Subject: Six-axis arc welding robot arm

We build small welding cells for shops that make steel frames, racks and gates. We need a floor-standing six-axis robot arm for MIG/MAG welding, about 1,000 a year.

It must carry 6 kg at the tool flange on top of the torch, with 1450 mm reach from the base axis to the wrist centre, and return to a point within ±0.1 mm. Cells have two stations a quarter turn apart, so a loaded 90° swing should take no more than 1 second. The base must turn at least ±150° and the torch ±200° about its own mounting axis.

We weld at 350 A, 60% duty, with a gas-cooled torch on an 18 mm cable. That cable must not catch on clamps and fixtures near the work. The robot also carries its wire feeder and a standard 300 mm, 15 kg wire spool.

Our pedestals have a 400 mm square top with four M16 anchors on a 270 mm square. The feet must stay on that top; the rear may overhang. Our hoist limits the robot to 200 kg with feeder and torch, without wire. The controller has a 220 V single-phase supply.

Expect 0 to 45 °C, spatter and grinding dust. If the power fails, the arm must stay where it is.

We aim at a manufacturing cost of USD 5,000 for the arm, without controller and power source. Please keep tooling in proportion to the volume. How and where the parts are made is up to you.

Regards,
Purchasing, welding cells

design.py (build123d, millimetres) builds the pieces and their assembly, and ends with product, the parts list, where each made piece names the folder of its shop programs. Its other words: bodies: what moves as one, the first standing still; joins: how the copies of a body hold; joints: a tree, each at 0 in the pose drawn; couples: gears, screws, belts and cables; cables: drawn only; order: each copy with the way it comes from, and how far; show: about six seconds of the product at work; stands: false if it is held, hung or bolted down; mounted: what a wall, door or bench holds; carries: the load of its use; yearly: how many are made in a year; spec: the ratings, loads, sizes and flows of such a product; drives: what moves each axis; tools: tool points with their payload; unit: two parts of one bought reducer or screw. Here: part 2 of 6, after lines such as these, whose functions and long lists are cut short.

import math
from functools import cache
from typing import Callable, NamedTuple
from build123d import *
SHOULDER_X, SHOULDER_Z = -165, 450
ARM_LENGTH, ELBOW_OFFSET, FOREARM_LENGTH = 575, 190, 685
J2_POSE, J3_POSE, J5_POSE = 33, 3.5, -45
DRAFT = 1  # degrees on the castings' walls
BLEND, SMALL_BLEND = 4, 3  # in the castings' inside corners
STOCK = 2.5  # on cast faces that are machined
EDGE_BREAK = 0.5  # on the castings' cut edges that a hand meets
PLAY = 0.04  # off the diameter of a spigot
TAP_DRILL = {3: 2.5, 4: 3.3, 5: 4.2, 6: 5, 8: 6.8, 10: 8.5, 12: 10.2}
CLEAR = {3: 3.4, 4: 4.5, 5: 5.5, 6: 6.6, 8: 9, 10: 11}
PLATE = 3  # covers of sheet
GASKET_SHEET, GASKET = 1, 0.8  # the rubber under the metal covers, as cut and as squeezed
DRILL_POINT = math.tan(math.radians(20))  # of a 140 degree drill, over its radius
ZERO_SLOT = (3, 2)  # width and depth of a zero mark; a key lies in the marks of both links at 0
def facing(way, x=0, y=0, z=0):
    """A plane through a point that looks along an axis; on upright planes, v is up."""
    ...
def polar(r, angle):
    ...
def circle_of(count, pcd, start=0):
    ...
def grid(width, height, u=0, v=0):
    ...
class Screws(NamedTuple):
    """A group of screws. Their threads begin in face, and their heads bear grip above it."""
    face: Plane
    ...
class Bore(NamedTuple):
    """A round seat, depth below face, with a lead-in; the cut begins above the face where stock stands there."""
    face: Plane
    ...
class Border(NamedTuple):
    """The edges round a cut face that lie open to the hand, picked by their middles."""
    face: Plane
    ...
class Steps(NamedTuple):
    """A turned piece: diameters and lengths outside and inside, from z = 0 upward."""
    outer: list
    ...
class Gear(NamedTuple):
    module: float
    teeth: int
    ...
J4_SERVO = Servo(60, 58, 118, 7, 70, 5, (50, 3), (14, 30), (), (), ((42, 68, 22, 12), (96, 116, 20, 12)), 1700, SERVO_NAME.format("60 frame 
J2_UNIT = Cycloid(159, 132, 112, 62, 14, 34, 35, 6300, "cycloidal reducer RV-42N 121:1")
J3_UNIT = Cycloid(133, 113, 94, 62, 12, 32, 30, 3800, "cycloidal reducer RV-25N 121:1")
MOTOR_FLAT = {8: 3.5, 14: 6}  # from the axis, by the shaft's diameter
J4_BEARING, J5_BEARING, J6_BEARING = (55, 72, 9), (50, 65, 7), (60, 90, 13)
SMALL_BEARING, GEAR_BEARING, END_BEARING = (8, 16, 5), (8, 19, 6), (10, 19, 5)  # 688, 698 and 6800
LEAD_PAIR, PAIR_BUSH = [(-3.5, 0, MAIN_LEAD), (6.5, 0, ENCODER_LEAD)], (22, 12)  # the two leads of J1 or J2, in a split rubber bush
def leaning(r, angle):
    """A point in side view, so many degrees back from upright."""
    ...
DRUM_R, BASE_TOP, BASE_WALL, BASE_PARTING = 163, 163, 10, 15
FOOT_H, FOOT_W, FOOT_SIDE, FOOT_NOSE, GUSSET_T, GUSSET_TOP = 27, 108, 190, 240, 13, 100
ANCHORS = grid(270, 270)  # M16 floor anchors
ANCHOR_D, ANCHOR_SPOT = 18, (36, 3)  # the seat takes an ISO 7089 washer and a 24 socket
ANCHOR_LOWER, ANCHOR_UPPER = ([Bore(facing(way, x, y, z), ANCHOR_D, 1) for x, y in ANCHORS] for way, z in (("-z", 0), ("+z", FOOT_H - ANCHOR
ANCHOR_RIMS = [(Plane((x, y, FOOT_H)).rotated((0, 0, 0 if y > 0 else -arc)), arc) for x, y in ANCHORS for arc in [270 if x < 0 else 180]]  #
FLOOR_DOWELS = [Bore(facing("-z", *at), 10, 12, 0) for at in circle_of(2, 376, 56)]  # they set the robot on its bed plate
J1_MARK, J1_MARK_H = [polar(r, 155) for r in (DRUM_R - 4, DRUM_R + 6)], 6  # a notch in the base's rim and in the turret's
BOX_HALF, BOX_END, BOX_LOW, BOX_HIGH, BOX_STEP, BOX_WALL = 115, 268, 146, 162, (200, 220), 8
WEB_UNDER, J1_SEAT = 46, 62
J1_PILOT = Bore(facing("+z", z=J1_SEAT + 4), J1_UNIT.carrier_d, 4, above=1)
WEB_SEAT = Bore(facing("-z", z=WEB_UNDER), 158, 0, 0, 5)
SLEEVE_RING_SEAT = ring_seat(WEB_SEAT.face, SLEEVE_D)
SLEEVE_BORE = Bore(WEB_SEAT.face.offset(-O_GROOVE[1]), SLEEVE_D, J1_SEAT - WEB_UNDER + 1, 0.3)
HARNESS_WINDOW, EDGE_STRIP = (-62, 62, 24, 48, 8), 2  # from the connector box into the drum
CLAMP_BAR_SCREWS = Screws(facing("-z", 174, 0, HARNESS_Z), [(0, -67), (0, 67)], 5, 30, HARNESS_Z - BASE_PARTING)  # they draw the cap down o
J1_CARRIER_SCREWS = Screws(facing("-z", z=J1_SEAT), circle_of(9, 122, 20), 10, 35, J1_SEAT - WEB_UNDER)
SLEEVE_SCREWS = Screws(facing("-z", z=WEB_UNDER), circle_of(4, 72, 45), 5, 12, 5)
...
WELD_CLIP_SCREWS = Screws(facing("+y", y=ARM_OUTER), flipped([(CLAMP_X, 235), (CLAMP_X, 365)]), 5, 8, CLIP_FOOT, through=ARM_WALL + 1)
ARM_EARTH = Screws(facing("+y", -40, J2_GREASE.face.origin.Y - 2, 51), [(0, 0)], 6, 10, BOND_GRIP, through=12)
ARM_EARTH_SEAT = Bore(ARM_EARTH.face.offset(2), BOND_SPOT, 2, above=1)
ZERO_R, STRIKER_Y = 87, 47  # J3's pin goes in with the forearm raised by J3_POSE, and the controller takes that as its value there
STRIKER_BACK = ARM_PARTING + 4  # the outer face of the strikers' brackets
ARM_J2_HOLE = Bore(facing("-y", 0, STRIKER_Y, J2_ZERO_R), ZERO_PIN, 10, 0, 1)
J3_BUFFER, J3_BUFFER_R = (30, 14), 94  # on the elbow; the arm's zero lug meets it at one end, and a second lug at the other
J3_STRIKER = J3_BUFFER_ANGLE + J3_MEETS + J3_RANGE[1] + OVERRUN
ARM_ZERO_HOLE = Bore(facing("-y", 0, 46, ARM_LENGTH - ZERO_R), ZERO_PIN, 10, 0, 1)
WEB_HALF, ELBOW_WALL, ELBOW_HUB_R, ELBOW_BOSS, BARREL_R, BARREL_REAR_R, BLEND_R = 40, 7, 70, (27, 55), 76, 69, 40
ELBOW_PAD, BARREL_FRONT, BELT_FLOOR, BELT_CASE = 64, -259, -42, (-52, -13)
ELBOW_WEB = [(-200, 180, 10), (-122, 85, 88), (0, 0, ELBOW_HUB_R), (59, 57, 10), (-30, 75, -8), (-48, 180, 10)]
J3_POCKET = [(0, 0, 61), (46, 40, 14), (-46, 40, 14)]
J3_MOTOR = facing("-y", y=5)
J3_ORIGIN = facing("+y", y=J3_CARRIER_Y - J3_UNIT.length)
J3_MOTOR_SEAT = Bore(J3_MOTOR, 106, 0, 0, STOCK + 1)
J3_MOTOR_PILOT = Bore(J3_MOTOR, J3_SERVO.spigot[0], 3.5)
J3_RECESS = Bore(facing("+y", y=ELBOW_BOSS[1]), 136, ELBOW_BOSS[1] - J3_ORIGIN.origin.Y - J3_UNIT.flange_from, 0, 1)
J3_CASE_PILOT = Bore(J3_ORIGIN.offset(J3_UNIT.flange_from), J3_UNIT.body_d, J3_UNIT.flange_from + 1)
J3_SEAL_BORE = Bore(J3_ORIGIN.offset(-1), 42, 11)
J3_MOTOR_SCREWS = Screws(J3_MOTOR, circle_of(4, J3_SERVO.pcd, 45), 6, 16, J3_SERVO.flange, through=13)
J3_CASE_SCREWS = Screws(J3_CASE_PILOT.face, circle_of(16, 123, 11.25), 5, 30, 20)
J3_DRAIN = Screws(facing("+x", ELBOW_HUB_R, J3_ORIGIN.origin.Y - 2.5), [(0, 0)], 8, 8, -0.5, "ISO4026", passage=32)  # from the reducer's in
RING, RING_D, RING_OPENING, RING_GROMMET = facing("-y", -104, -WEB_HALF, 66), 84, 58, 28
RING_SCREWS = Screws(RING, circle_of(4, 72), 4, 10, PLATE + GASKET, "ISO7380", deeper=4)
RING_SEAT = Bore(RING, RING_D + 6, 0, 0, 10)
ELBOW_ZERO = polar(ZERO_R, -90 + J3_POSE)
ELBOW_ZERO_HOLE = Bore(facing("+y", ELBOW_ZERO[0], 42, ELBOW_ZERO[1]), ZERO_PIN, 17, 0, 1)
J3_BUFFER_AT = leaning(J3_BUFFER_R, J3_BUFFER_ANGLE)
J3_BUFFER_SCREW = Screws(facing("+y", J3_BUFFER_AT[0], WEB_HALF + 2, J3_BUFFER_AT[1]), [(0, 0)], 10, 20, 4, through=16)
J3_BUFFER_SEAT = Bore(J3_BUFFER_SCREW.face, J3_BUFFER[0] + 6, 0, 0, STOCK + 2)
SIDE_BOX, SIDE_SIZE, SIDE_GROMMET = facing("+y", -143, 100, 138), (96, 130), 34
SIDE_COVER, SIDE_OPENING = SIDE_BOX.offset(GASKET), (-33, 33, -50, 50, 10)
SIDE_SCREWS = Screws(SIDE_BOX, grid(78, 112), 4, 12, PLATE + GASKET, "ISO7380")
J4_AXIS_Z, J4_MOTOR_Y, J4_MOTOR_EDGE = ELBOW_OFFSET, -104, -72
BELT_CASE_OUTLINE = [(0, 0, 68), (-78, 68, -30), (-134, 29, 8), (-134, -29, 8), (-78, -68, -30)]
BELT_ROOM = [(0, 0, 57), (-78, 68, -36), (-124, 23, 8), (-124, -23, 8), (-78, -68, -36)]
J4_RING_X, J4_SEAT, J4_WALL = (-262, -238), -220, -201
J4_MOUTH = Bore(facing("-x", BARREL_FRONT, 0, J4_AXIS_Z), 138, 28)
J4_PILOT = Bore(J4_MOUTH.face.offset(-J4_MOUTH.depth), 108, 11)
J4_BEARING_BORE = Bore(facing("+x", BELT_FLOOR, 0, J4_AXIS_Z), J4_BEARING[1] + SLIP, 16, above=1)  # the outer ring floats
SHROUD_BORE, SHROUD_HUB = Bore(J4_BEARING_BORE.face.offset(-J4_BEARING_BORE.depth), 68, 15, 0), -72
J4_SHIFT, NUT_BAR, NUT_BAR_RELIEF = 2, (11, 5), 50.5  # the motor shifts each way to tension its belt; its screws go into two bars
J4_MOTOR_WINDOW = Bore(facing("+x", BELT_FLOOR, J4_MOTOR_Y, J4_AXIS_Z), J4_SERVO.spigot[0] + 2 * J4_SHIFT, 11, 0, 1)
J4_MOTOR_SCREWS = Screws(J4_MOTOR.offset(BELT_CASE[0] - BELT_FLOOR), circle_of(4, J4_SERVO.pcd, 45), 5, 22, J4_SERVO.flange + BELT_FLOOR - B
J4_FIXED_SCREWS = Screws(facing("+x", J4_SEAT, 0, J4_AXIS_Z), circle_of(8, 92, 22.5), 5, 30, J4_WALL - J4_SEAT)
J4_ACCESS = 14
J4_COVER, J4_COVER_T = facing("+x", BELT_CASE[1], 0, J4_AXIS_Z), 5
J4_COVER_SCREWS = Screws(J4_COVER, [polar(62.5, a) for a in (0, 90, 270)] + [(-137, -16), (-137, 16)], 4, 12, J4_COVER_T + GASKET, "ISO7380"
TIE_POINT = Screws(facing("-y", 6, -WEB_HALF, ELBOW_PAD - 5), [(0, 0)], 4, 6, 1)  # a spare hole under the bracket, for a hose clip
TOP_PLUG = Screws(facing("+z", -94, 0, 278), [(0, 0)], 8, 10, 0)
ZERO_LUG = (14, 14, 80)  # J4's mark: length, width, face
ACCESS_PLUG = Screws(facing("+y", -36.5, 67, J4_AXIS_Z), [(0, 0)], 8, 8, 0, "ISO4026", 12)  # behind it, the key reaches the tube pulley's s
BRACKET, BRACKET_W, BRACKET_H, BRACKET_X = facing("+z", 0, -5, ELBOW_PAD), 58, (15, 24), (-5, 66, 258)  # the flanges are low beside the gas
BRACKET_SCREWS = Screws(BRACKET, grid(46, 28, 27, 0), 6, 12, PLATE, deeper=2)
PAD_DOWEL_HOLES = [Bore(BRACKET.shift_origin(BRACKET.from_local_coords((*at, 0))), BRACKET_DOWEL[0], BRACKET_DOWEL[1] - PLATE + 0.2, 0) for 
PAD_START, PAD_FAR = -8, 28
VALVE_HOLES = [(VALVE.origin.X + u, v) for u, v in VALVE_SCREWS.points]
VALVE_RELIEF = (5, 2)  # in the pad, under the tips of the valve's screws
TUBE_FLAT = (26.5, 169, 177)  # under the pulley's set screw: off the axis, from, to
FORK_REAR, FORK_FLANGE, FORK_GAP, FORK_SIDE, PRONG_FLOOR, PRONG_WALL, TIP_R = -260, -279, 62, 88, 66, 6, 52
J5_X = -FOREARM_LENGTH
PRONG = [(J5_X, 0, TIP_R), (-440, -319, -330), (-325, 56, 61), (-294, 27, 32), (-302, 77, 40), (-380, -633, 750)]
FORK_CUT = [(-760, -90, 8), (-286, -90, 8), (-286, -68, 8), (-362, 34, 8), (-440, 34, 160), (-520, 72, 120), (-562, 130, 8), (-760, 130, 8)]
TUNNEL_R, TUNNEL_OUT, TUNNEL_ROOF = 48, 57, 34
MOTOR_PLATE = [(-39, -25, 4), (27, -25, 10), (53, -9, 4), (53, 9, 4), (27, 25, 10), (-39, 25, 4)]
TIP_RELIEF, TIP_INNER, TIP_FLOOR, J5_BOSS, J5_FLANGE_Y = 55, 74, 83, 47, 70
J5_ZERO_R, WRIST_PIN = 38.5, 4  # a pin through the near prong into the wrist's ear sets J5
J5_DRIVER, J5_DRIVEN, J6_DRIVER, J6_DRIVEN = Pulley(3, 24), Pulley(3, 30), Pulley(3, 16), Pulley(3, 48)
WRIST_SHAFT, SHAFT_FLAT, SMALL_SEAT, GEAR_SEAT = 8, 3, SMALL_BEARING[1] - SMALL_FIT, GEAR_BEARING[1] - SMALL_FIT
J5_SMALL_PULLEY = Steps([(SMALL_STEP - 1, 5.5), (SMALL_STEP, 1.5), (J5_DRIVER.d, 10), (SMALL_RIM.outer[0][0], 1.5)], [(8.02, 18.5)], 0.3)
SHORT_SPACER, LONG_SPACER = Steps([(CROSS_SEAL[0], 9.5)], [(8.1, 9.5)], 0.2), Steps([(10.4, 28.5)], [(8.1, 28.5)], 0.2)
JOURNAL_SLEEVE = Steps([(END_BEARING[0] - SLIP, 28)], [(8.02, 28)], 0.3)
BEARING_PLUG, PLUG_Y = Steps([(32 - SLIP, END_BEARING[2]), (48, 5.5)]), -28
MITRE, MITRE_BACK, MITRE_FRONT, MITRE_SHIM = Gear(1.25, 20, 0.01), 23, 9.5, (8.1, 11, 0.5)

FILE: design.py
J6_PINION, J6_WHEEL, J6_FACE = Gear(0.8, 20, 0.01), Gear(0.8, 85, 0.01), 10
PINION_Y = -(J6_PINION.d + J6_WHEEL.d) / 2
PINION_SHAFT = Steps([(8, 54), (10.4, 11), (J6_PINION.tip, J6_FACE - 0.5)], [], 0.3)
PINION_SLEEVE, ECCENTRIC, SLEEVE_AT = Steps([(27, 2), (22 - PLAY, 40)]), 0.2, MITRE_BACK + MITRE_SHIM[2]
SLEEVE_SEAT, SLEEVE_LIP = Bore(facing("-z", y=-ECCENTRIC), GEAR_SEAT, 2 * GEAR_BEARING[2] + LONG_SPACER.length, 0.3), 15
SLEEVE_NOTCHES = [(s * 13.5, 0) for s in (1, -1)]  # a pin wrench turns the sleeve by these


class Grub(NamedTuple):
    """A set screw that bears on a shaft from +x, z along its hub."""
    d: int
    length: float
    z: float
    tip: float
    hub: float

    @property
    def screws(self):
        return Screws(facing("+x", self.hub, 0, self.z), [(0, 0)], self.d, self.length, 0, "ISO4026", self.hub - self.tip + 1)


J1_PINION_GRUB = Grub(5, 5, 24, 14, 19)  # it bears on the key
J4_BIG_GRUB, J4_SMALL_GRUB = Grub(4, 6, 9, TUBE_FLAT[0], 34), Grub(4, 6, 4.5, MOTOR_FLAT[J4_SERVO.shaft[0]], 14)
J5_SMALL_GRUB, J5_BIG_GRUB = Grub(3, 4, 3, MOTOR_FLAT[WRIST_SHAFT], J5_SMALL_PULLEY.outer[0][0] / 2), Grub(3, 6, 6.5, MOTOR_FLAT[WRIST_SHAFT], J5_DRIVEN.d / 2)
J6_SMALL_GRUB = Grub(4, 5, 11, MOTOR_FLAT[WRIST_SHAFT], 9)
GEAR_WASHER, IDLER_WASHER, END_GAP = (3.2, 9, 1), (4.3, 12, 1.6), 0.5  # the shafts end short of their washers
SHAFT_END_SCREW = Screws(facing("-z"), [(0, 0)], 3, 8, GEAR_WASHER[2] + END_GAP, "ISO7380")
IDLER_END_SCREW = Screws(facing("-z"), [(0, 0)], 4, 10, IDLER_WASHER[2] + END_GAP)
GEAR_FLAT = 11.5
CROSS_FLAT = GEAR_FLAT + JOURNAL_SLEEVE.length

# ---------------------------------------------------------------- wrist and torch
WRIST_R, WRIST_FRONT, WRIST_BACK, EAR_HALF, EAR_REAR = 56, -98, -66, 28, 26
NEAR_EAR, FAR_EAR, EAR_FACE_END = (-72, -23), (30, 44), -58
J6_BEARING_BORE = Bore(facing("-x", WRIST_FRONT), J6_BEARING[1], J6_BEARING[2])
J6_GEAR_ROOM = Bore(facing("-x", WRIST_FRONT + J6_BEARING[2]), 78, 12, 0)
J6_SEAL_BORE, J6_TUBE_BORE = Bore(J6_GEAR_ROOM.face.offset(-12), 52, 4, 0.3), Bore(J6_GEAR_ROOM.face.offset(-12), 46, 16, 0)
FLANGE_NECK = 45
PINION_POCKET = Bore(facing("+x", EAR_REAR, PINION_Y), 19, EAR_REAR - WRIST_FRONT - J6_BEARING[2] + 0.5, 0)  # blind, behind the sealed J6 bearing
MITRE_ROOM = Bore(facing("+x", EAR_REAR, PINION_Y), 30, EAR_REAR + SLEEVE_AT + PINION_SLEEVE.outer[0][1], 0)
PINION_BORE = Bore(facing("+x", EAR_REAR - MITRE_ROOM.depth, PINION_Y, ECCENTRIC), 22, PINION_SLEEVE.outer[1][1] + 0.6, 0)
SLEEVE_LOCK = Screws(facing("+z", -44, PINION_Y, EAR_HALF), [(0, 0)], 5, 16, 16 + ECCENTRIC + PINION_SLEEVE.outer[1][0] / 2 - EAR_HALF, "ISO4026", 18)
WRIST_ZERO_HOLE = Bore(facing("-y", -J5_ZERO_R, NEAR_EAR[0]), WRIST_PIN, 7, 0, 1)
TRUNNION_BORE = Bore(facing("-y", y=NEAR_EAR[0]), 32, FAR_EAR[0] - NEAR_EAR[0])
J5_PILOT = Bore(facing("+y", y=FAR_EAR[1]), 38, 2)
J5_OUTPUT_SCREWS = Screws(facing("-y", y=FAR_EAR[1] - 2), circle_of(6, 23), 5, 20, FAR_EAR[1] - 2 - FAR_EAR[0])
TRUNNION_SCREWS = Screws(TRUNNION_BORE.face, circle_of(4, 41, 45), 3, 12, 7)
CAP_SCREWS, CAP_OUTLINE = Screws(MITRE_ROOM.face, grid(28, 28), 3, 10, PLATE + GASKET), (-18.5, 18.5, -18.5, 18.5, 4)
PLUG_FACE_END = -25  # the flanges of plug and trunnion take flange sealant
BEARING_PLUG_SCREWS = Screws(facing("-y", y=NEAR_EAR[1]), circle_of(2, 42, 90), 3, 30, 25, through=BEARING_PLUG.outer[1][1])  # driven from the trunnion's side
MITRE_PORTS = [Screws(facing(side, -14, PINION_Y, s * EAR_HALF), [(0, 0)], 5, 5, 0, "ISO4026", EAR_HALF - MITRE_ROOM.d / 2 + 1) for side, s in (("+z", 1), ("-z", -1))]  # grease in and out
GEAR_PORTS = [Screws(Plane((-80, *polar(WRIST_R, a)), (1, 0, 0), (0, *polar(1, a))), [(0, 0)], 5, 5, 0, "ISO4026", WRIST_R - J6_GEAR_ROOM.d / 2 + 1) for a in (156, 204)]  # on both sides of the pinion
CLAMP_RING = Steps([(2 * WRIST_R - 2, 6)], [(78, 6)])  # foil shims make it and the ring gear nip the J6 bearing by 0.02
CLAMP_SCREWS = Screws(J6_BEARING_BORE.face, [polar(50.5, a + b) for a in (0, 180) for b in (-24, 24, 68, 90, 112)], 3, 10, 2.5)
FLANGE_FACE = -107
TOOL_FLANGE = Steps([(FLANGE_NECK - PLAY, 18), (60, 13), (72, 1), (76, 8), (55 - PLAY, 3)], [(43, 38), (45, 5)])  # spigot 55, recess 45, six M4 and a dowel
FLANGE_MARK, RING_MARK = [polar(r, 180) for r in (37.5, 43)], [polar(r, 180) for r in (35, 59)]  # J6's zero
WRIST_BUSH = Steps([(42.9, 40), (44.9, 5.8)], [(40, 45.8)], 0.3)  # lines the flange for the torch cable
RING_BLANK = Steps([(J6_WHEEL.tip, J6_FACE)], [(FLANGE_NECK, J6_FACE)], 0.3)
RING_GEAR_SCREWS = Screws(facing("+x", WRIST_FRONT + J6_BEARING[2]), circle_of(6, 54, 30), 3, 12, 6.5)
INSULATOR_T, MOUNT_PILOT = 15, (50, 3)
INSULATOR = Steps([(90, INSULATOR_T), (MOUNT_PILOT[0] - PLAY, MOUNT_PILOT[1])], [(55, 4), (40, INSULATOR_T + MOUNT_PILOT[1] - 4)])
INSULATOR_SEAT, INSULATOR_WASHER, WASHER_BORE = 6, IDLER_WASHER, 12.5  # at 2.5 N m the washers press the laminate with 32 MPa
INSULATOR_SCREWS = Screws(facing("-x", FLANGE_FACE), circle_of(6, 65, 30), 4, 14, INSULATOR_SEAT + INSULATOR_WASHER[2], through=9)
SCREW_CAP = (WASHER_BORE + 0.1, 3)  # the caps shut the heads off from the live mount
DOWEL, DOWEL_DEPTH, TOOL_DOWEL_AT, MOUNT_DOWEL_AT = (4, 10), 6, polar(32.5, 15), polar(30, 180)  # the torch goes on in one position only
MOUNT_X, MOUNT_H, NECK_X, NECK_BEND, NECK_ANGLE, NECK_LENGTH = FLANGE_FACE - INSULATOR_T, 52, -222, -272, 25, 122
MOUNT_SCREWS = Screws(facing("-x", MOUNT_X), circle_of(6, 77), 4, 60, MOUNT_H)  # 2.5 N m, in steel inserts
INSERT_HOLES = Screws(facing("+z", z=INSULATOR_T), MOUNT_SCREWS.points, 6, 8, 0)


# ================================================================ sketches and features
def wrapped(circles, grow=0):
    """The outline that runs counter-clockwise round circles (u, v, r); a negative r is a hollow curve."""
    hubs = [(Vector(u, v), r + grow) for u, v, r in circles]
    ways = [math.degrees(math.atan2((b - a).Y, (b - a).X) - math.acos((ra - rb) / (b - a).length)) for (a, ra), (b, rb) in zip(hubs, hubs[1:] + hubs[:1])] if hubs[1:] else []
    with BuildSketch() as sketch:
        if not ways:
            with Locations(hubs[0][0]):
                Circle(hubs[0][1])
        else:
            with BuildLine():
                for k, (centre, r) in enumerate(hubs):
                    sweep = (ways[k] - ways[k - 1]) % 360 - 360 * (r < 0)
                    arc = ThreePointArc(*(centre + Vector(polar(r, ways[k - 1] + sweep * t)) for t in (0, 0.5, 1)))
                    after, r_after = hubs[(k + 1) % len(hubs)]
                    Line(arc @ 1, after + Vector(polar(r_after, ways[k])))
            make_face()
    face = sketch.face()
    return face if face.normal_at().Z > 0 else -face


def corners(points, r=1):
    """The circles in the corners (u, v, radius) of a polygon."""
    if sum(a[0] * b[1] - b[0] * a[1] for a, b in zip(points, points[1:] + points[:1])) < 0:
        points = points[::-1]
    found = []
    for before, here, after in zip(points[-1:] + points[:-1], points, points[1:] + points[:1]):
        corner, radius = Vector(here[:2]), here[2] if here[2:] else r
        a, b = (Vector(before[:2]) - corner).normalized(), (Vector(after[:2]) - corner).normalized()
        centre = corner + (a + b).normalized() * (radius / math.sin(math.radians(a.get_angle(b)) / 2))
        found.append((centre.X, centre.Y, radius if a.cross(b).Z < 0 else -radius))
    return found


def span(u0, u1, v0, v1, r):
    """A rectangle with round corners."""
    return corners([(u0, v0), (u1, v0), (u1, v1), (u0, v1)], r)


def centred(size, r):
    return span(-size[0] / 2, size[0] / 2, -size[1] / 2, size[1] / 2, r)


def drafted(circles, plane, low, high, parting=0, grow=0, edge=0, draft=DRAFT):
    """An outline drawn out from low to high over plane; it leans in on both sides of the parting, and its far edges are rounded."""
    levels = [low, parting, high] if low < parting < high else [low, high]
    with BuildPart() as body:
        loft([plane.offset(h) * wrapped(circles, grow - abs(h - parting) * math.tan(math.radians(draft))) for h in levels], ruled=True)
        if edge:
            ends = body.faces().sort_by(Axis(plane.origin, plane.z_dir))
            fillet([e for face, far in ((ends[0], low < parting), (ends[-1], high > parting)) if far for e in face.edges()], edge)
    return body.part


def across(circles, y0, y1, parting=0, **shape):
    """A side-view outline (x, z), drawn out across the robot with draft."""
    return drafted(circles, Plane.XZ, -y1, -y0, -parting, **shape)


def slab(circles, plane, height, grow=0, mode=Mode.ADD):
    extrude(plane * wrapped(circles, grow), height, dir=plane.z_dir, mode=mode)


def cored(circles, plane, height):
    """A slab of core. The edges of its ends are rounded: they become inside corners of the casting."""
    body = extrude(plane * wrapped(circles), height, dir=plane.z_dir, mode=Mode.PRIVATE)
    add(body.fillet(SMALL_BLEND, [edge for end in body.faces().filter_by(plane) for edge in end.edges()]))


def block(x0, x1, y0, y1, z0, z1, mode=Mode.ADD):
    with Locations((x0, y0, z0)):
        Box(x1 - x0, y1 - y0, z1 - z0, align=Align.MIN, mode=mode)


def pins(plane, d, low, high, points=((0, 0),), mode=Mode.ADD):
    """Cylinders from low to high over plane."""
    with Locations(plane.offset(low)), Locations(*points):
        Cylinder(d / 2, high - low, align=(Align.CENTER, Align.CENTER, Align.MIN), mode=mode)


def holes(plane, d, low, high, points=((0, 0),)):
    pins(plane, d, low, high, points, Mode.SUBTRACT)


def spun(points):
    """A half section (r, z), revolved about z."""
    with BuildPart() as body:
        with BuildSketch(Plane.XZ):
            Polygon(*[p for p, q in zip(points, [None, *points]) if p != q], align=None)
        revolve(axis=Axis.Z)
    return body.part


def blend(builder, where=lambda at: True, r=SMALL_BLEND):
    """Rounds the inside corners that the last feature has made."""
    fillet([edge for edge in builder.edges(Select.NEW) if where(edge @ 0.5)], r)


def eased(core, where, r=SMALL_BLEND):
    """A core with some of its edges rounded; they become inside corners of the casting."""
    return core.fillet(r, [edge for edge in core.edges() if where(edge @ 0.5)])


def broken(milled, borders):
    """A casting with its cut edges chamfered."""
    with BuildPart() as casting:
        add(milled)
        for border in borders.values():
            chamfer(border.edges(casting.part), EDGE_BREAK)
    return casting.part


def bore(*seats):
    for seat in seats:
        r, top = seat.d / 2, seat.above or 0.01
        mouth = [(r, -seat.lead), (r + seat.lead, 0), (r + seat.lead, top)] if seat.lead else [(r, top)]
        add(seat.face * spun([(0, -seat.depth), (r, -seat.depth), *mouth, (0, top)]), mode=Mode.SUBTRACT)


def tap(*groups):
    for group in groups:
        r, core, depth = group.d / 2, TAP_DRILL[group.d] / 2, group.drill_depth
        end = [(0, -group.passage - 0.6 * core), (core, -group.passage)] if group.passage else [(0, -depth - DRILL_POINT * core), (core, -depth)]
        floor = [(0, -depth - 1), (r, -depth - 1)] if group.through else [*end, (core, -group.tap_depth), (r, -group.tap_depth)]
        tool = spun([*floor, (r, 1), (0, 1)])
        add([group.face * Pos(point) * tool for point in group.points], mode=Mode.SUBTRACT)


def clear(*groups):
    """Clearance holes in the piece that a group of screws clamps."""
    for group in groups:
        holes(group.face, CLEAR[group.d], -1, group.grip + 1, group.points)


def zero_mark(ends, plane, depth):
    """A slot between two points of a face."""
    slab([(*at, ZERO_SLOT[0] / 2) for at in ends], plane.offset(-depth), depth + 1, mode=Mode.SUBTRACT)


def contour(steps, lead, inside=False):
    """One side of a turned section from z = 0 upward, with a chamfer on each outside corner."""
    way, z, points = -1 if inside else 1, 0, []
    for k, (d, h) in enumerate(steps):
        for near, at, inward in ((steps[k - 1][0] if k else None, z, 1), (steps[k + 1][0] if steps[k + 1:] else None, z + h, -1)):
            c = min(lead, h / 4, abs(d - near) / 4 if near else lead)
            corner = [(d / 2 - way * c, at), (d / 2, at + inward * c)] if near is None or way * (d - near) > 0 else [(d / 2, at)]
            points += corner[::inward]
        z += h
    return points


def turned(steps):
    inner = contour(steps.inner, steps.lead, True)[::-1] if steps.inner else [(0, steps.length), (0, 0)]
    return spun(contour(steps.outer, steps.lead) + inner)


def tooth_gap(gear):
    """The gap between two involute teeth, 20 degrees, centred on +x."""
    base, root, tip = gear.d / 2 * math.cos(math.radians(20)), gear.d / 2 - 1.25 * gear.module, gear.tip / 2 + 0.05
    roll = lambda r: math.tan(math.acos(base / r)) - math.acos(base / r) if r > base else 0
    half = lambda r: math.degrees((math.pi * gear.module / 2 + gear.backlash) / gear.d - roll(gear.d / 2) + roll(r))
    with BuildSketch() as sketch:
        with BuildLine():
            left, right = (Spline(*(polar(r, s * half(r)) for r in (root + (tip - root) * k / 5 for k in range(6)))) for s in (1, -1))
            Line(left @ 0, right @ 0)
            Polyline(left @ 1, (tip + 1, 0), right @ 1)
        make_face()
    return sketch.face()


def cut_teeth(gear, low, high):
    """Hobs a gear from low to high, with a tooth on +x."""
    gap = Solid.extrude(Pos(0, 0, low) * tooth_gap(gear), (0, 0, high - low))
    with PolarLocations(0, gear.teeth, 180 / gear.teeth):
        add(gap, mode=Mode.SUBTRACT)


# ================================================================ skins of the six castings
def box_section(x, top, grow=0):
    """The base's connector box, seen from behind."""
    half = BOX_HALF + grow
    lean = (top - BASE_PARTING) * math.tan(math.radians(DRAFT))
    return Plane.YZ.offset(x) * wrapped(corners([(-half, BASE_PARTING - grow, 2), (half, BASE_PARTING - grow, 2), (half - lean, top + grow, 14 + grow), (lean - half, top + grow, 14 + grow)]))


def box_body(grow, end):
    return Solid.make_loft([box_section(x, top, grow).outer_wire() for x, top in ((90, BOX_LOW), (BOX_STEP[0], BOX_LOW), (BOX_STEP[1], BOX_HIGH), (end, BOX_HIGH))], ruled=True)


@cache
def base_skin():
    foot = corners([(120, -FOOT_W / 2, 2), (FOOT_SIDE, -FOOT_W / 2, 3), (FOOT_NOSE + 4, 0, 16), (FOOT_SIDE, FOOT_W / 2, 3), (120, FOOT_W / 2, 2)])
    outer, inner = FOOT_W / 2 - 0.5, FOOT_W / 2 - GUSSET_T
    with BuildPart() as gussets:
        for s in (1, -1):
            loft([Plane.XY.offset(z) * wrapped(span(130, u, *sorted((s * (inner + lean), s * (outer - lean))), 2)) for z, u, lean in ((FOOT_H - 1, FOOT_SIDE - 1, 0), (GUSSET_TOP, 150, 1.5))], ruled=True)
    with BuildPart() as ribbed:  # the gussets are blended into a cone just under the drum's skin
        add(spun([(0, BASE_PARTING + 1), (DRUM_R + 1.2, BASE_PARTING + 1), (DRUM_R - 1.4, BASE_TOP), (0, BASE_TOP)]))
        with PolarLocations(0, 4, 45):
            add(gussets.part)
        blend(ribbed)
    with BuildPart() as skin:
        add(spun([(0, -STOCK), (DRUM_R - 3, -STOCK), (DRUM_R + 1.5, BASE_PARTING), (DRUM_R - 1.2, BASE_TOP + STOCK), (0, BASE_TOP + STOCK)]))
        with PolarLocations(0, 4, 45):
            add(drafted(foot, Plane.XY, -STOCK, FOOT_H, BASE_PARTING, draft=1.5))
        blend(skin, lambda at: at.Z > 0, BLEND)
        add(ribbed.part)
        add(box_body(0, BOX_END + STOCK))
        blend(skin, lambda at: at.Z > 60 and math.hypot(at.X, at.Y) < DRUM_R + 2)
        add(drafted(span(STOP_R - 14, STOP_R + 14, -35, 35, 4), Plane.XY, BOX_LOW - 2, BOX_LOW + 1 + STOCK, BOX_LOW - 2, draft=3))
    return skin.part


def shoulder(grow=0):
    """The round shoulder of the turret, over the J1 gears."""
    with BuildPart() as body:
        add(spun([(0, RIM_TOP - 3), (SHOULDER_R + grow, RIM_TOP - 3), (SHOULDER_R + grow, SHOULDER_TOP + grow - 2), (0, SHOULDER_TOP + grow + 4)]))
        fillet(body.edges().filter_by(GeomType.CIRCLE).sort_by(Axis.Z)[-1], 26 + grow)
    return body.part

def turret_housings(sunk=0):
    """The upright with the motor case, the wing and the pad; sunk, the last three stand in the rim on straight walls."""
    down = lambda circles: [(x, z - sunk * (z < RIM_TOP + 15), r) for x, z, r in circles]
    with BuildPart() as case:
        add(across(down(span(-30, CASE_END + 1 - 2 * sunk, CASE_UNDER, CASE_TOP + 2 * STOCK, 10)), NEAR_SIDE - 1, CASE_FAR + 1))
        slab(corners([(-40, *p[1:]) if p[0] < 100 else (p[0] + 2, *p[1:]) for p in TOP_COVER]), Plane.XY.offset(100), 300, mode=Mode.INTERSECT)
        add(across(UPRIGHT, NEAR_SIDE, UPRIGHT_FAR, edge=4))
    return [case.part, across(down(corners(WING)), 1, WING_FAR + STOCK), across(down(span(*PAD_OUTLINE)), PAD_FACE - STOCK, NEAR_SIDE + 1)]


@cache
def turret_skin():
    rim, over = DRUM_R - 1, RIM_TOP + 14
    with BuildPart() as skin:
        pins(Plane.XY, 600, 120, RIM_TOP)  # the housings are blended into a wide rim, which is then trimmed
        add(shoulder())
        blend(skin, r=1.5 * BLEND)
        add(turret_housings(30))
        blend(skin)
        add(spun([(0, 100), (310, 100), (310, over), (rim, over), (rim, TURRET_UNDER), (0, TURRET_UNDER)]), mode=Mode.SUBTRACT)
        add(turret_housings())
        blend(skin, lambda at: at.X > J1_BOSS_R and at.Z < CASE_UNDER + 3)
        for z, start, arc in RIM_BLENDS:
            with BuildSketch(Plane.XZ.rotated((0, 0, start))), Locations((rim - 0.3, z)):
                Rectangle(BLEND, BLEND, align=(Align.MIN, Align.MAX))
                with Locations((BLEND, -BLEND)):
                    Circle(BLEND, mode=Mode.SUBTRACT)
            revolve(axis=Axis.Z, revolution_arc=arc)
        pins(Plane.XY, 2 * J1_BOSS_R, J1_FLANGE_Z - STOCK, TURRET_UNDER + 1)
        blend(skin, r=BLEND)
        pins(Plane.XY, 72, J1_FLANGE_Z + 10, TURRET_UNDER + 1, [tuple(J1_MOTOR.origin)[:2]])  # round the pinion
        blend(skin)
        add(across(corners([(-STOP_R - 13, TURRET_UNDER + 1 - STOCK), (-150, TURRET_UNDER + 1 - STOCK), (-150, 216), (-STOP_R - 13, 198)], 2), -13, 13))
        blend(skin, lambda at: at.Z > RIM_TOP + SMALL_BLEND)
        add(across([(SHOULDER_X, SHOULDER_Z, HUB_R)], NEAR_SIDE + 20, HUB_FAR + STOCK))
        blend(skin, lambda at: at.Y > UPRIGHT_FAR - 0.01)
        slab(corners([(NEAR_SIDE - 20, 312, 1), (HUB_NEAR, 442, 60), (HUB_NEAR, 600, 1), (NEAR_SIDE - 20, 600, 1)]), Plane.YZ.offset(-300), 320, mode=Mode.SUBTRACT)
        add(across(span(*J2_LUG, 3), UPRIGHT_FAR - 2, HUB_FAR + STOCK))
        blend(skin, lambda at: at.Y < HUB_FAR)
        add(drafted(span(-28, BUFFER[0] / 2 + 2, -BUFFER[1] / 2 - 2, BUFFER[1] / 2 + 2, 4), J2_BUFFER, -10, STOCK, -10, draft=3))
        blend(skin, lambda at: at.Y < UPRIGHT_FAR + 0.1)
        block(-3, 7, -160, -100, 245, 280)  # rib on the pad
        blend(skin)
        slab(corners([(22, 240), (58, 240), (66, 334), (31, 334)], 5), facing("-y", y=POST_BACK + 20), 20 + STOCK)  # lug of the spool post
        blend(skin)
    return skin.part


def arm_section(z, front, rear, wall=0):
    lean = (ARM_OUTER - ARM_PARTING) * math.tan(math.radians(2 * DRAFT))
    front, rear, inner, outer, edge = front + wall, rear - wall, ARM_INNER + wall, ARM_OUTER - wall, ARM_EDGE - wall
    return Plane.XY.offset(z) * wrapped(corners([(front + lean, inner, edge), (rear - lean, inner, edge), (rear, ARM_PARTING, 5), (rear - lean, outer, edge), (front + lean, outer, edge), (front, ARM_PARTING, 5)]))


def with_bracket(hub, z, r, reach, angle):
    """A hub of the lower arm, with the bracket that carries a striker beside it."""
    with BuildPart() as boss:
        add(hub)
        add(Pos(0, 0, z) * across([(*leaning(reach, angle), ZERO_LUG_R + 5), (*leaning(r - 10, angle), 17)], ARM_INNER, STRIKER_BACK, ARM_PARTING))
        blend(boss)
    return boss.part


def arm_lug(circles, face):
    """A lug on the arm's inner side, with the blend round its foot."""
    with BuildPart() as lug:
        slab(circles, facing("-y", y=ARM_INNER + 3), 2.8, grow=2 * SMALL_BLEND)
        add(across(circles, face, ARM_INNER + 1, ARM_PARTING))
        blend(lug)
        slab(circles, facing("-y", y=ARM_INNER + 3), 2.85, grow=3 * SMALL_BLEND, mode=Mode.SUBTRACT)
    return lug.part


@cache
def arm_skin():
    hubs = [(0, HUB_R, J2_STRIKER_R, J2_REAR_STRIKER), (ARM_LENGTH, TOP_HUB_R, ZERO_R, J3_STRIKER)]
    with BuildPart() as skin:
        loft([arm_section(*row) for row in ARM_ROWS])
        for z, r, reach, angle in hubs:
            hub = across([(0, z, r)], LOW_HUB_FACE, ARM_OUTER + 8, ARM_PARTING)
            add(hub)
            fillet(skin.edges(Select.NEW).sort_by(SortBy.LENGTH)[-1], BLEND)  # it runs on all round the arm
            add(with_bracket(hub, z, r, reach, angle))
        block(-100, 100, 0, TOP_HUB_FACE - 2, ARM_LENGTH - 100, ARM_LENGTH + 100, Mode.SUBTRACT)
        add(arm_lug([(0, ARM_LENGTH - ZERO_R, ZERO_LUG_R + 1)], ARM_ZERO_HOLE.face.origin.Y))
        add(arm_lug([(0, J2_ZERO_R, ZERO_LUG_R + 0.6), (*leaning(J2_STRIKER_R, J2_FRONT_STRIKER), ZERO_LUG_R + 0.6)], STRIKER_Y))
        add([Pos(0, 0, z) * arm_lug([(*leaning(reach, angle), ZERO_LUG_R + 0.6)], STRIKER_Y) for z, _, reach, angle in hubs])  # the pegs that meet the buffers
        # the outer face falls away toward both hubs
        slab(corners([(ARM_OUTER - 5, -110), (ARM_OUTER + 0.4, 125), (ARM_OUTER + 0.4, 440), (ARM_OUTER - 29, 660), (160, 660), (160, -110)]), Plane.YZ.offset(-120), 240, mode=Mode.SUBTRACT)
    return skin.part


def barrel_radius(x):
    return BARREL_R + (BARREL_REAR_R - BARREL_R) * (x - BARREL_FRONT) / (BELT_CASE[0] - BARREL_FRONT)


def zero_lug(x, z):
    return across(span(x, x + ZERO_LUG[0] + STOCK, z - ZERO_LUG[1] / 2, z + ZERO_LUG[1] / 2, 2), -ZERO_LUG[2], -BARREL_R + 5, -BARREL_R + 5, draft=10)


@cache
def elbow_skin():
    foot = lambda x: J4_AXIS_Z - math.sqrt((barrel_radius(x) + BLEND_R) ** 2 - (WEB_HALF + BLEND_R) ** 2)
    with BuildPart() as blend:
        add(across(ELBOW_WEB, -WEB_HALF - 11, WEB_HALF + 11, grow=-6))
        for s in (1, -1):
            loft([Plane.YZ.offset(x) * wrapped(span(*sorted((s * (WEB_HALF - 0.5), s * 200)), -200, foot(x) + BLEND_R, BLEND_R)) for x in (-230, 100)], ruled=True, mode=Mode.SUBTRACT)
        block(-230, 0, -60, 60, 100, 170, Mode.INTERSECT)
    with BuildPart() as case:
        loft([facing("+x", x, 0, J4_AXIS_Z) * wrapped(BELT_CASE_OUTLINE) for x in (BELT_CASE[0] - 6, BELT_CASE[1] + STOCK)], ruled=True)
        add(across(span(BELT_CASE[0] - STOCK - 2.5, 20, 100, 280, 4), -150, 80), mode=Mode.INTERSECT)
    with BuildPart() as skin:
        add([across(ELBOW_WEB, -WEB_HALF, WEB_HALF, edge=7), blend.part, case.part])
        add(facing("+x", z=J4_AXIS_Z) * spun([(0, BARREL_FRONT - STOCK), *[(barrel_radius(x), x) for x in (BARREL_FRONT - STOCK, BELT_CASE[0])], (0, BELT_CASE[0])]))
        add(across([(0, 0, TOP_HUB_R + 0.5)], *ELBOW_BOSS))
        add(across([(RING.origin.X, RING.origin.Z, RING_D / 2 + 2)], -WEB_HALF - STOCK, -WEB_HALF + 2))
        add(across(span(SIDE_BOX.origin.X - SIDE_SIZE[0] / 2, SIDE_BOX.origin.X + SIDE_SIZE[0] / 2, SIDE_BOX.origin.Z - SIDE_SIZE[1] / 2, SIDE_BOX.origin.Z + SIDE_SIZE[1] / 2, 14), 1, SIDE_BOX.origin.Y + STOCK, grow=2))
        fillet(skin.edges(Select.NEW), BLEND - 1)
        add(across([(*ELBOW_ZERO, ZERO_LUG_R + 1), (*polar(62, -90 + J3_POSE), 16)], ELBOW_BOSS[0] + 1, ELBOW_ZERO_HOLE.face.origin.Y))
        pins(TOP_PLUG.face, 17, -22, STOCK)
        add(across([(*J3_BUFFER_AT, J3_BUFFER[0] / 2 + 2)], WEB_HALF - 2, J3_BUFFER_SCREW.face.origin.Y + STOCK))
        add(zero_lug(BARREL_FRONT - STOCK + 0.5, J4_AXIS_Z))
    return skin.part


@cache
def fork_blank():
    """The forearm before the gap between its prongs is taken out."""
    with BuildPart() as blank:
        add(across(PRONG, -FORK_SIDE - STOCK, FORK_SIDE + STOCK, grow=0.5))
        pins(Plane.YZ, 2 * BARREL_R, FORK_FLANGE, FORK_REAR + 3 * STOCK)
        blend(blank, r=BLEND)
        pins(Plane.YZ, 2 * TUNNEL_OUT, -370, FORK_FLANGE + 1)
        blend(blank)
        holes(Plane.YZ, 2 * ZERO_LUG[2], FORK_REAR + STOCK, FORK_REAR + 4 * STOCK)
        add(zero_lug(FORK_REAR - ZERO_LUG[0] - 0.5, 0))
    return blank.part


@cache
def fork_gap():
    with BuildPart() as gap:
        slab(corners(FORK_CUT), facing("-y", y=FORK_GAP), 2 * FORK_GAP)
        fillet([edge for side in gap.faces().filter_by(Axis.Y) for edge in side.edges()], BLEND)
        holes(facing("+y", J5_X), 2 * TIP_R - 3, J5_BOSS, FORK_GAP + 1)
        slab(span(-760, J5_X + TIP_RELIEF, -TIP_INNER, 0, SMALL_BLEND), Plane.XY.offset(-89), 178)
    return gap.part


@cache
def wrist_skin():
    near = [(-74, NEAR_EAR[1]), (-74, NEAR_EAR[0] - STOCK), (EAR_REAR + STOCK, NEAR_EAR[0] - STOCK), (EAR_REAR + STOCK, NEAR_EAR[1] + STOCK), (PLUG_FACE_END - 3, NEAR_EAR[1] + STOCK), (PLUG_FACE_END - 12, NEAR_EAR[1])]
    far = [(-74, FAR_EAR[0] - STOCK), (EAR_HALF, FAR_EAR[0] - STOCK), (EAR_HALF, FAR_EAR[1] + STOCK), (-74, FAR_EAR[1] + STOCK)]
    with BuildPart() as ears:
        add([drafted(corners(plan, 2), Plane.XY, -EAR_HALF - 2, EAR_HALF + 2, grow=0.3) for plan in (near, far)])
        slab(corners([(-80, -EAR_HALF), (EAR_HALF + 3, -EAR_HALF, 22), (EAR_HALF + 3, EAR_HALF, 22), (-80, EAR_HALF)]), facing("-y", y=60), 150, mode=Mode.INTERSECT)
        add(Plane.YZ * spun([(0, -80), (WRIST_R, -80), (WRIST_R, -63), (90, -14), (90, 40), (0, 40)]), mode=Mode.INTERSECT)
    with BuildPart() as skin:
        add(Plane.YZ * spun([(0, WRIST_FRONT - STOCK), (WRIST_R, WRIST_FRONT - STOCK), (WRIST_R, WRIST_BACK - 4), (WRIST_R - 4, WRIST_BACK), (0, WRIST_BACK + 3)]))
        add(ears.part)
        fillet(skin.edges(Select.NEW), BLEND - 1)
    return skin.part


# ================================================================ castings: cores, then machining
@cache
def base_cores():
    inside = DRUM_R - BASE_WALL
    with BuildPart() as cores:
        add(spun([(0, -30), (inside - 3, -30), (inside - 3, 0), (inside, 16), (inside, 40), (inside - 8, 50), (84, 50), (74, WEB_UNDER - STOCK), (25, WEB_UNDER - STOCK),
                  (25, J1_SEAT + STOCK), (72, J1_SEAT + STOCK), (72, J1_SEAT + 4), (84, J1_SEAT + 4), (90, J1_SEAT), (inside - 8, J1_SEAT), (inside, J1_SEAT + 8), (inside - 1.5, BASE_TOP + 30), (0, BASE_TOP + 30)]))
        for angle in (45, 135, 225, 315):  # ribs under the web
            slab(corners([(80, 52), (80, 44), (inside + 2, 10), (inside + 2, 52)]), Plane.XZ.rotated((0, 0, angle)).offset(-4.5), 9, mode=Mode.SUBTRACT)
        holes(J1_DRAIN.face, J1_DRAIN_BOSS, 76 - DRUM_R, 0)
    with BuildPart() as box:
        add(box_body(-BOX_WALL, BOX_END - 12))
        holes(Plane.XY, 2 * DRUM_R + 1, 0, 200)
        block(STOP_R - 16, STOP_R + 16, -30, 30, BOX_LOW - 18, BOX_LOW, Mode.SUBTRACT)
        slab(centred(PANEL_OPENING, 6), PANEL.offset(-20), 40)
        slab(span(*HARNESS_WINDOW), Plane.YZ.offset(120), 60)
    return [cores.part + box.part]


@cache
def milled_base():
    with BuildPart() as base:
        add(base_skin())
        add(base_cores(), mode=Mode.SUBTRACT)
        block(-300, 300, -300, 300, -10, 0, Mode.SUBTRACT)
        holes(Plane.XY, 2 * DRUM_R + 8, BASE_TOP, BASE_TOP + 10)
        block(BOX_END, 300, -150, 150, 0, 200, Mode.SUBTRACT)
        block(STOP_R - 15, STOP_R + 15, -40, 40, BOX_LOW + 1, BASE_TOP, Mode.SUBTRACT)
        bore(WEB_SEAT, J1_PILOT, SLEEVE_RING_SEAT, SLEEVE_BORE)
        holes(Plane.XY, ANCHOR_D, -1, FOOT_H + 1, ANCHORS)
        holes(Plane.XY, ANCHOR_SPOT[0], FOOT_H - ANCHOR_SPOT[1], FOOT_H + 1, ANCHORS)
        for rim, arc in ANCHOR_RIMS:
            with Locations(rim.offset(-EDGE_BREAK)):
                Cone(ANCHOR_SPOT[0] / 2, ANCHOR_SPOT[0] / 2 + EDGE_BREAK, EDGE_BREAK, arc, align=None, mode=Mode.SUBTRACT)
        bore(*ANCHOR_LOWER, *ANCHOR_UPPER, *FLOOR_DOWELS, BASE_EARTH_SEAT, J1_SUMP)
        zero_mark(J1_MARK, Plane.XY.offset(BASE_TOP), J1_MARK_H)
        clear(J1_CARRIER_SCREWS, CLAMP_BAR_SCREWS)
        tap(SLEEVE_SCREWS, EYE_BOLTS, BUFFER_SCREWS, PANEL_SCREWS, BASE_EARTH, J1_DRAIN)
    return base.part


BASE_BORDERS = {"the feet": Border(facing("-z")), "the rim": Border(Plane.XY.offset(BASE_TOP), lambda at: abs(at.Y) > DRUM_R / 2), "the connector face": Border(PANEL)}


def make_base():
    return broken(milled_base(), BASE_BORDERS)


def port_outline(grow=0):
    return span(-24 - grow, 80, -26 - grow, 26 + grow, 25 + grow)


@cache
def turret_cores():
    wall = TURRET_WALL
    with BuildPart() as room:
        cored(corners([(-140, 190, 8), (-20, 190, 8), (-20, 304, 8), (-34, 346, 6), (-52, 346, 4), (-52, 312, 6), (-184, 312, 8), (-160, 252, 200)]), facing("-y", y=UPRIGHT_FAR - wall), UPRIGHT_FAR - NEAR_SIDE - 2 * wall)
        cored(corners([(-44, NEAR_SIDE + wall, 8), (CASE_END - wall - 1, NEAR_SIDE + wall, 8), (CASE_END - wall - 1, CASE_FAR - wall, 34), (-44, CASE_FAR - wall, 8)]), Plane.XY.offset(TURRET_FLOOR), 122)
        add(across(corners(WING), HUB_FAR, WING_FAR - 13, grow=-wall + 0.5, edge=SMALL_BLEND))
        slab(corners(WING_OPENING, 6), facing("-y", y=WING_FAR + 25), 40)
        add(shoulder(-wall) & Pos(0, -110, 250) * Box(300, 110, 120))
        cored(span(*PAD_ROOM), facing("+y", y=PAD_FACE + PAD_WALL), 61)
        slab(corners(TOP_OPENING), Plane.XY.offset(290), 55)
        slab(port_outline(), PORT.offset(-20), 26)
        slab(span(-J1_PAD, J1_PAD, -J1_PAD, J1_PAD, 10), J1_MOTOR.offset(-2), 2 + STOCK, -1, mode=Mode.SUBTRACT)  # seat of the J1 motor
        pins(Plane.XY, 62, GEAR_ROOM_TOP - 5, 200)
        cored([(0, 0, J1_PINION_BORE.d / 2 - STOCK)], J1_PINION_BORE.face.offset(STOCK - J1_PINION_BORE.depth), 60)
        pins(LEAD_HOLE, PAIR_BUSH[0], -14, 40)
    with BuildPart() as well:
        cored(WELL, facing("-y", y=J2_MOTOR.origin.Y - STOCK), 125)
        pins(J2_MOTOR, 40, -20, 5)
        pins(J2_ORIGIN, J2_UNIT.body_d - 2 * STOCK, STOCK - 1, 45)
    gears = eased(spun([(0, 80), (88, 80), (88, GEAR_ROOM_TOP), (0, GEAR_ROOM_TOP)]), lambda at: at.Z > GEAR_ROOM_TOP - 1, 1.5 * BLEND)
    return [room.part + well.part + gears]


@cache
def milled_turret():
    with BuildPart() as turret:
        add(turret_skin())
        add(turret_cores(), mode=Mode.SUBTRACT)
        block(-130, 130, -130, 130, 90, J1_FLANGE_Z, Mode.SUBTRACT)
        block(-STOP_R - 20, STOP_LUG_END, -20, 20, 150, TURRET_UNDER + 1, Mode.SUBTRACT)
        block(0, 260, NEAR_SIDE - 10, CASE_FAR + 10, CASE_TOP, 340, Mode.SUBTRACT)
        slab(span(-J1_PAD, J1_PAD, -J1_PAD, J1_PAD, 10), J1_MOTOR, 5, mode=Mode.SUBTRACT)
        block(-140, 160, WING_FAR, 220, 160, 330, Mode.SUBTRACT)
        block(-90, 90, -190, PAD_FACE, 160, 280, Mode.SUBTRACT)
        slab(span(*POST_SEAT, 10), facing("-y", y=POST_BACK), 5, mode=Mode.SUBTRACT)
        slab(span(*J2_BUFFER_SEAT, 10), J2_BUFFER, 5, mode=Mode.SUBTRACT)
        zero_mark([(x, -y) for x, y in J1_MARK], facing("-z", z=TURRET_UNDER), J1_MARK_H)
        bore(HUB_SEAT, J1_CASE_PILOT, J1_SEAL_BORE, J1_RING_SEAT, J1_MOTOR_PILOT, J1_PINION_BORE, J2_MOTOR_SEAT, J2_MOTOR_PILOT, J2_CASE_PILOT, J2_SEAL_BORE, TURRET_ZERO_HOLE)
        tap(J1_CASE_SCREWS, J1_MOTOR_SCREWS, J1_GREASE, STOP_SCREW, TOP_SCREWS, WING_SCREWS, PAD_HOLES, POST_SCREWS, J2_MOTOR_SCREWS, J2_CASE_SCREWS, J2_BUFFER_SCREWS, J1_CLIP_SCREW, J2_DRAIN)
    return turret.part


TURRET_BORDERS = {
    "the stop's lug": Border(STOP_SCREW.face, lambda at: at.X < STOP_LUG_END - 1),
    "the top cover's face": Border(TOP_SCREWS.face, lambda at: 1 < at.X < CASE_END - TURRET_WALL),
    "the step before the top cover": Border(Plane.YZ, lambda at: at.Z > CASE_TOP + STOCK),
    "the side cover's face": Border(WING_SCREWS.face, lambda at: not wrapped(corners(WING), -5).is_inside((at.X, at.Z))),
    "the J2 flange": Border(HUB_SEAT.face, lambda at: at.Z > CASE_TOP and J2_BUFFER.to_local_coords(at).X < J2_BUFFER_SEAT[0] - 1),
    "the buffer's pad": Border(J2_BUFFER, lambda at: J2_BUFFER.to_local_coords(at).X > 0),
    "the pad": Border(PAD_HOLES.face),
    "the spool post's lug": Border(POST_SCREWS.face, lambda at: at.Z > POST_SEAT[2] + 1),
}


def make_turret():
    return broken(milled_turret(), TURRET_BORDERS)


def bolt_pad(angle):
    """The raised pad under one group of the shoulder's screws, in side view."""
    return [(*polar(r, angle + b), 9) for r, b in ((30, -15), (44, -20), (44, 0), (44, 20), (30, 15))]

@cache
def arm_cores():
    low_floor, top_floor = J2_GREASE.face.origin.Y, J3_GREASE.face.origin.Y
    inner, outer = ARM_INNER + ARM_WALL - 0.2, ARM_OUTER - ARM_WALL + 0.2
    with BuildPart() as core:
        loft([arm_section(*row, ARM_WALL) for row in ARM_ROWS])
        for z, r in ((0, HUB_R - 1), (ARM_LENGTH, TOP_HUB_R + 1)):  # the hollow ends at the hubs, in blends
            outside = spun([(r, inner), (800, inner), (800, outer), (r, outer)])
            add(facing("+y", z=z) * eased(outside, lambda at: math.hypot(at.X, at.Y) < r + 1, BLEND), mode=Mode.INTERSECT)
        slab(corners([(ARM_OUTER - ARM_WALL + 0.5, 436), (ARM_OUTER - ARM_WALL - 12, 530), (140, 530), (140, 436)]), Plane.YZ.offset(-120), 240, mode=Mode.SUBTRACT)
        for pocket, floor, (z0, z1) in ((LOW_POCKET, low_floor, (0, ARM_OPEN[0])), (TOP_POCKET, top_floor, (ARM_OPEN[1], ARM_LENGTH))):
            rim = extrude(facing("-y", y=ARM_OUTER) * wrapped(pocket, ARM_WALL), ARM_OUTER - floor + ARM_WALL, dir=(0, -1, 0), mode=Mode.PRIVATE)
            add(rim & Box(200, 300, z1 - z0, mode=Mode.PRIVATE).moved(Pos(0, 0, (z0 + z1) / 2)), mode=Mode.SUBTRACT)
            cored(pocket, facing("-y", y=ARM_OUTER + 25), ARM_OUTER + 25 - floor)
        for angle in J2_GROUPS:
            slab(bolt_pad(180 - angle), facing("-y", y=low_floor + 3 + STOCK), 4 + STOCK, mode=Mode.SUBTRACT)
        for angle in J3_GROUPS:
            slab([(*polar(32, angle + b), 10.5) for b in (-34, 0, 34)], facing("-y", y=top_floor + 3 + STOCK, z=ARM_LENGTH), 4 + STOCK, mode=Mode.SUBTRACT)
    low = facing("+y") * spun([(0, 30), (85, 30), (84, 74), (70, 76), (69, J2_CARRIER_Y - 4), (53, J2_CARRIER_Y - 4), (53, J2_CARRIER_Y - STOCK), (0, J2_CARRIER_Y - STOCK)])
    top = facing("+y", z=ARM_LENGTH) * spun([(0, 40), (TOP_HUB_BORE, 40), (TOP_HUB_BORE - 1, J3_CARRIER_Y - 4), (44, J3_CARRIER_Y - 4), (44, J3_CARRIER_Y - STOCK), (0, J3_CARRIER_Y - STOCK)])
    return [core.part, eased(low, lambda at: abs(at.Y - 74) < 0.1, BLEND), eased(top, lambda at: abs(at.Y - J3_CARRIER_Y + 4) < 0.1 and math.hypot(at.X, at.Z - ARM_LENGTH) > 60, BLEND)]


@cache
def milled_arm():
    with BuildPart() as arm:
        add(arm_skin())
        add(arm_cores(), mode=Mode.SUBTRACT)
        bore(J2_PILOT, J3_PILOT, J2_HEAD_SEAT, J3_HEAD_SEAT, ARM_EARTH_SEAT)
        clear(J2_ARM_SCREWS, J3_ARM_SCREWS, HARNESS_SCREWS)
        tap(J2_GREASE, J3_GREASE, WELD_CLIP_SCREWS, ARM_EARTH)
        bore(ARM_ZERO_HOLE, ARM_J2_HOLE)
    return arm.part


ARM_BORDERS = {"the J2 screws' pads": Border(J2_HEAD_SEAT.face), "the J3 screws' pads": Border(J3_HEAD_SEAT.face)}


def make_lower_arm():
    return broken(milled_arm(), ARM_BORDERS)


@cache
def elbow_cores():
    inside, (front, rear) = WEB_HALF - ELBOW_WALL, (barrel_radius(x) - ELBOW_WALL for x in (J4_WALL + 8, -66))
    with BuildPart() as room:
        slab(corners([(-196, 160, 4), (-203, 82, 70), (-160, 20, 70), (-75, -28, 6), (-75, 58, 30), (-62, 80, 6), (-62, 160, 4)]), facing("-y", y=inside), 2 * inside)
        add(facing("+x", z=J4_AXIS_Z) * spun([(0, BARREL_FRONT - 30), (66, BARREL_FRONT - 30), (66, -233.5), (51, -233.5), (51, J4_SEAT - STOCK), (39.5, J4_SEAT - STOCK), (39.5, J4_WALL + STOCK), (front - 4, J4_WALL + STOCK),
                                              (front, J4_WALL + 8), (rear, -66), (rear - 4, -62), (42, -62), (38.5, SHROUD_HUB), (SHROUD_BORE.d / 2 - STOCK, SHROUD_HUB), (SHROUD_BORE.d / 2 - STOCK, BELT_FLOOR + 1), (0, BELT_FLOOR + 1)]))
        slab(BELT_ROOM, facing("+x", BELT_FLOOR, 0, J4_AXIS_Z), 55)
        pins(RING, RING_OPENING, -10, 25)
        slab([(0, 0, 12), (-20, 0, 13)], J3_BUFFER_SCREW.face.offset(-J3_BUFFER_SCREW.through), J3_BUFFER_SCREW.through, mode=Mode.SUBTRACT)  # the buffer's boss, fed from the hub
        slab(span(-SIDE_SIZE[0] / 2 + 8, SIDE_SIZE[0] / 2 - 8, -SIDE_SIZE[1] / 2 + 8, SIDE_SIZE[1] / 2 - 8, 8), SIDE_BOX.offset(-70), 56)
        slab(span(*SIDE_OPENING), SIDE_BOX.offset(-15), 40)
    with BuildPart() as joint:
        slab(J3_POCKET, J3_MOTOR.offset(STOCK), 65)
        add(J3_ORIGIN * spun([(0, -20), (18, -20), (18, STOCK - 1), (54, STOCK - 1), (54, J3_UNIT.flange_from + STOCK), (65, J3_UNIT.flange_from + STOCK), (65, 60), (0, 60)]))
    return [room.part, joint.part]


def zero_slot(start, end, z):
    zero_mark([(start, z), (end, z)], facing("-y", y=-ZERO_LUG[2]), ZERO_SLOT[1])


@cache
def milled_elbow():
    with BuildPart() as elbow:
        add(elbow_skin())
        add(elbow_cores(), mode=Mode.SUBTRACT)
        block(BARREL_FRONT - 10, BARREL_FRONT, -90, 90, 100, 280, Mode.SUBTRACT)
        block(BELT_CASE[1], 0, -150, 90, 110, 280, Mode.SUBTRACT)
        block(BELT_CASE[0] - 20, BELT_CASE[0], -150, J4_MOTOR_EDGE, 140, 240, Mode.SUBTRACT)
        block(-200, -80, SIDE_BOX.origin.Y, 120, 60, 220, Mode.SUBTRACT)
        slab([(-60, ELBOW_PAD + 10, 10), (PAD_FAR - 10, ELBOW_PAD + 10, 10)], Plane.YZ.offset(PAD_START), 90, mode=Mode.SUBTRACT)
        holes(TOP_PLUG.face, 30, 0, 5)
        holes(BRACKET, VALVE_RELIEF[0], -VALVE_RELIEF[1], 1, VALVE_HOLES)
        zero_slot(BARREL_FRONT - 3, BARREL_FRONT + ZERO_LUG[0] - 4, J4_AXIS_Z)
        bore(RING_SEAT, ELBOW_ZERO_HOLE, J3_BUFFER_SEAT, J3_MOTOR_SEAT, J3_MOTOR_PILOT, J3_RECESS, J3_CASE_PILOT, J3_SEAL_BORE, J4_MOUTH, J4_PILOT, J4_BEARING_BORE, SHROUD_BORE, J4_MOTOR_WINDOW, *PAD_DOWEL_HOLES)
        holes(J4_MOTOR_WINDOW.face, J4_MOTOR_SCREWS.d + 2 * J4_SHIFT, -J4_MOTOR_WINDOW.depth, 1, J4_MOTOR_SCREWS.points)
        holes(J4_MOTOR_WINDOW.face, NUT_BAR[0] + 2 * J4_SHIFT, 0, BELT_CASE[1] - BELT_FLOOR, J4_MOTOR_SCREWS.points)
        holes(J4_FIXED_SCREWS.face, J4_ACCESS, J4_FIXED_SCREWS.grip, BELT_FLOOR - J4_SEAT + 1, J4_FIXED_SCREWS.points)
        clear(J4_FIXED_SCREWS)
        tap(J3_MOTOR_SCREWS, J3_CASE_SCREWS, RING_SCREWS, SIDE_SCREWS, J4_COVER_SCREWS, BRACKET_SCREWS, TOP_PLUG, TIE_POINT, ACCESS_PLUG, J3_BUFFER_SCREW, J3_DRAIN)
    return elbow.part


ELBOW_BORDERS = {
    "the side cover's face": Border(SIDE_BOX),
    "the mouth": Border(J4_MOUTH.face, lambda at: abs(at.Z - J4_AXIS_Z) > ZERO_LUG[1]),
    "the J4 motor's face": Border(facing("-x", BELT_CASE[0]), lambda at: at.Y < J4_MOTOR_Y),
    "the belt cover's face": Border(J4_COVER),
    "the top boss": Border(TOP_PLUG.face),
}


def make_elbow_housing():
    return broken(milled_elbow(), ELBOW_BORDERS)


def plate_pad(seat):
    return corners([(seat.origin.X + seat.x_dir.X * u, seat.origin.Z + v, r) for u, v, r in MOTOR_PLATE])
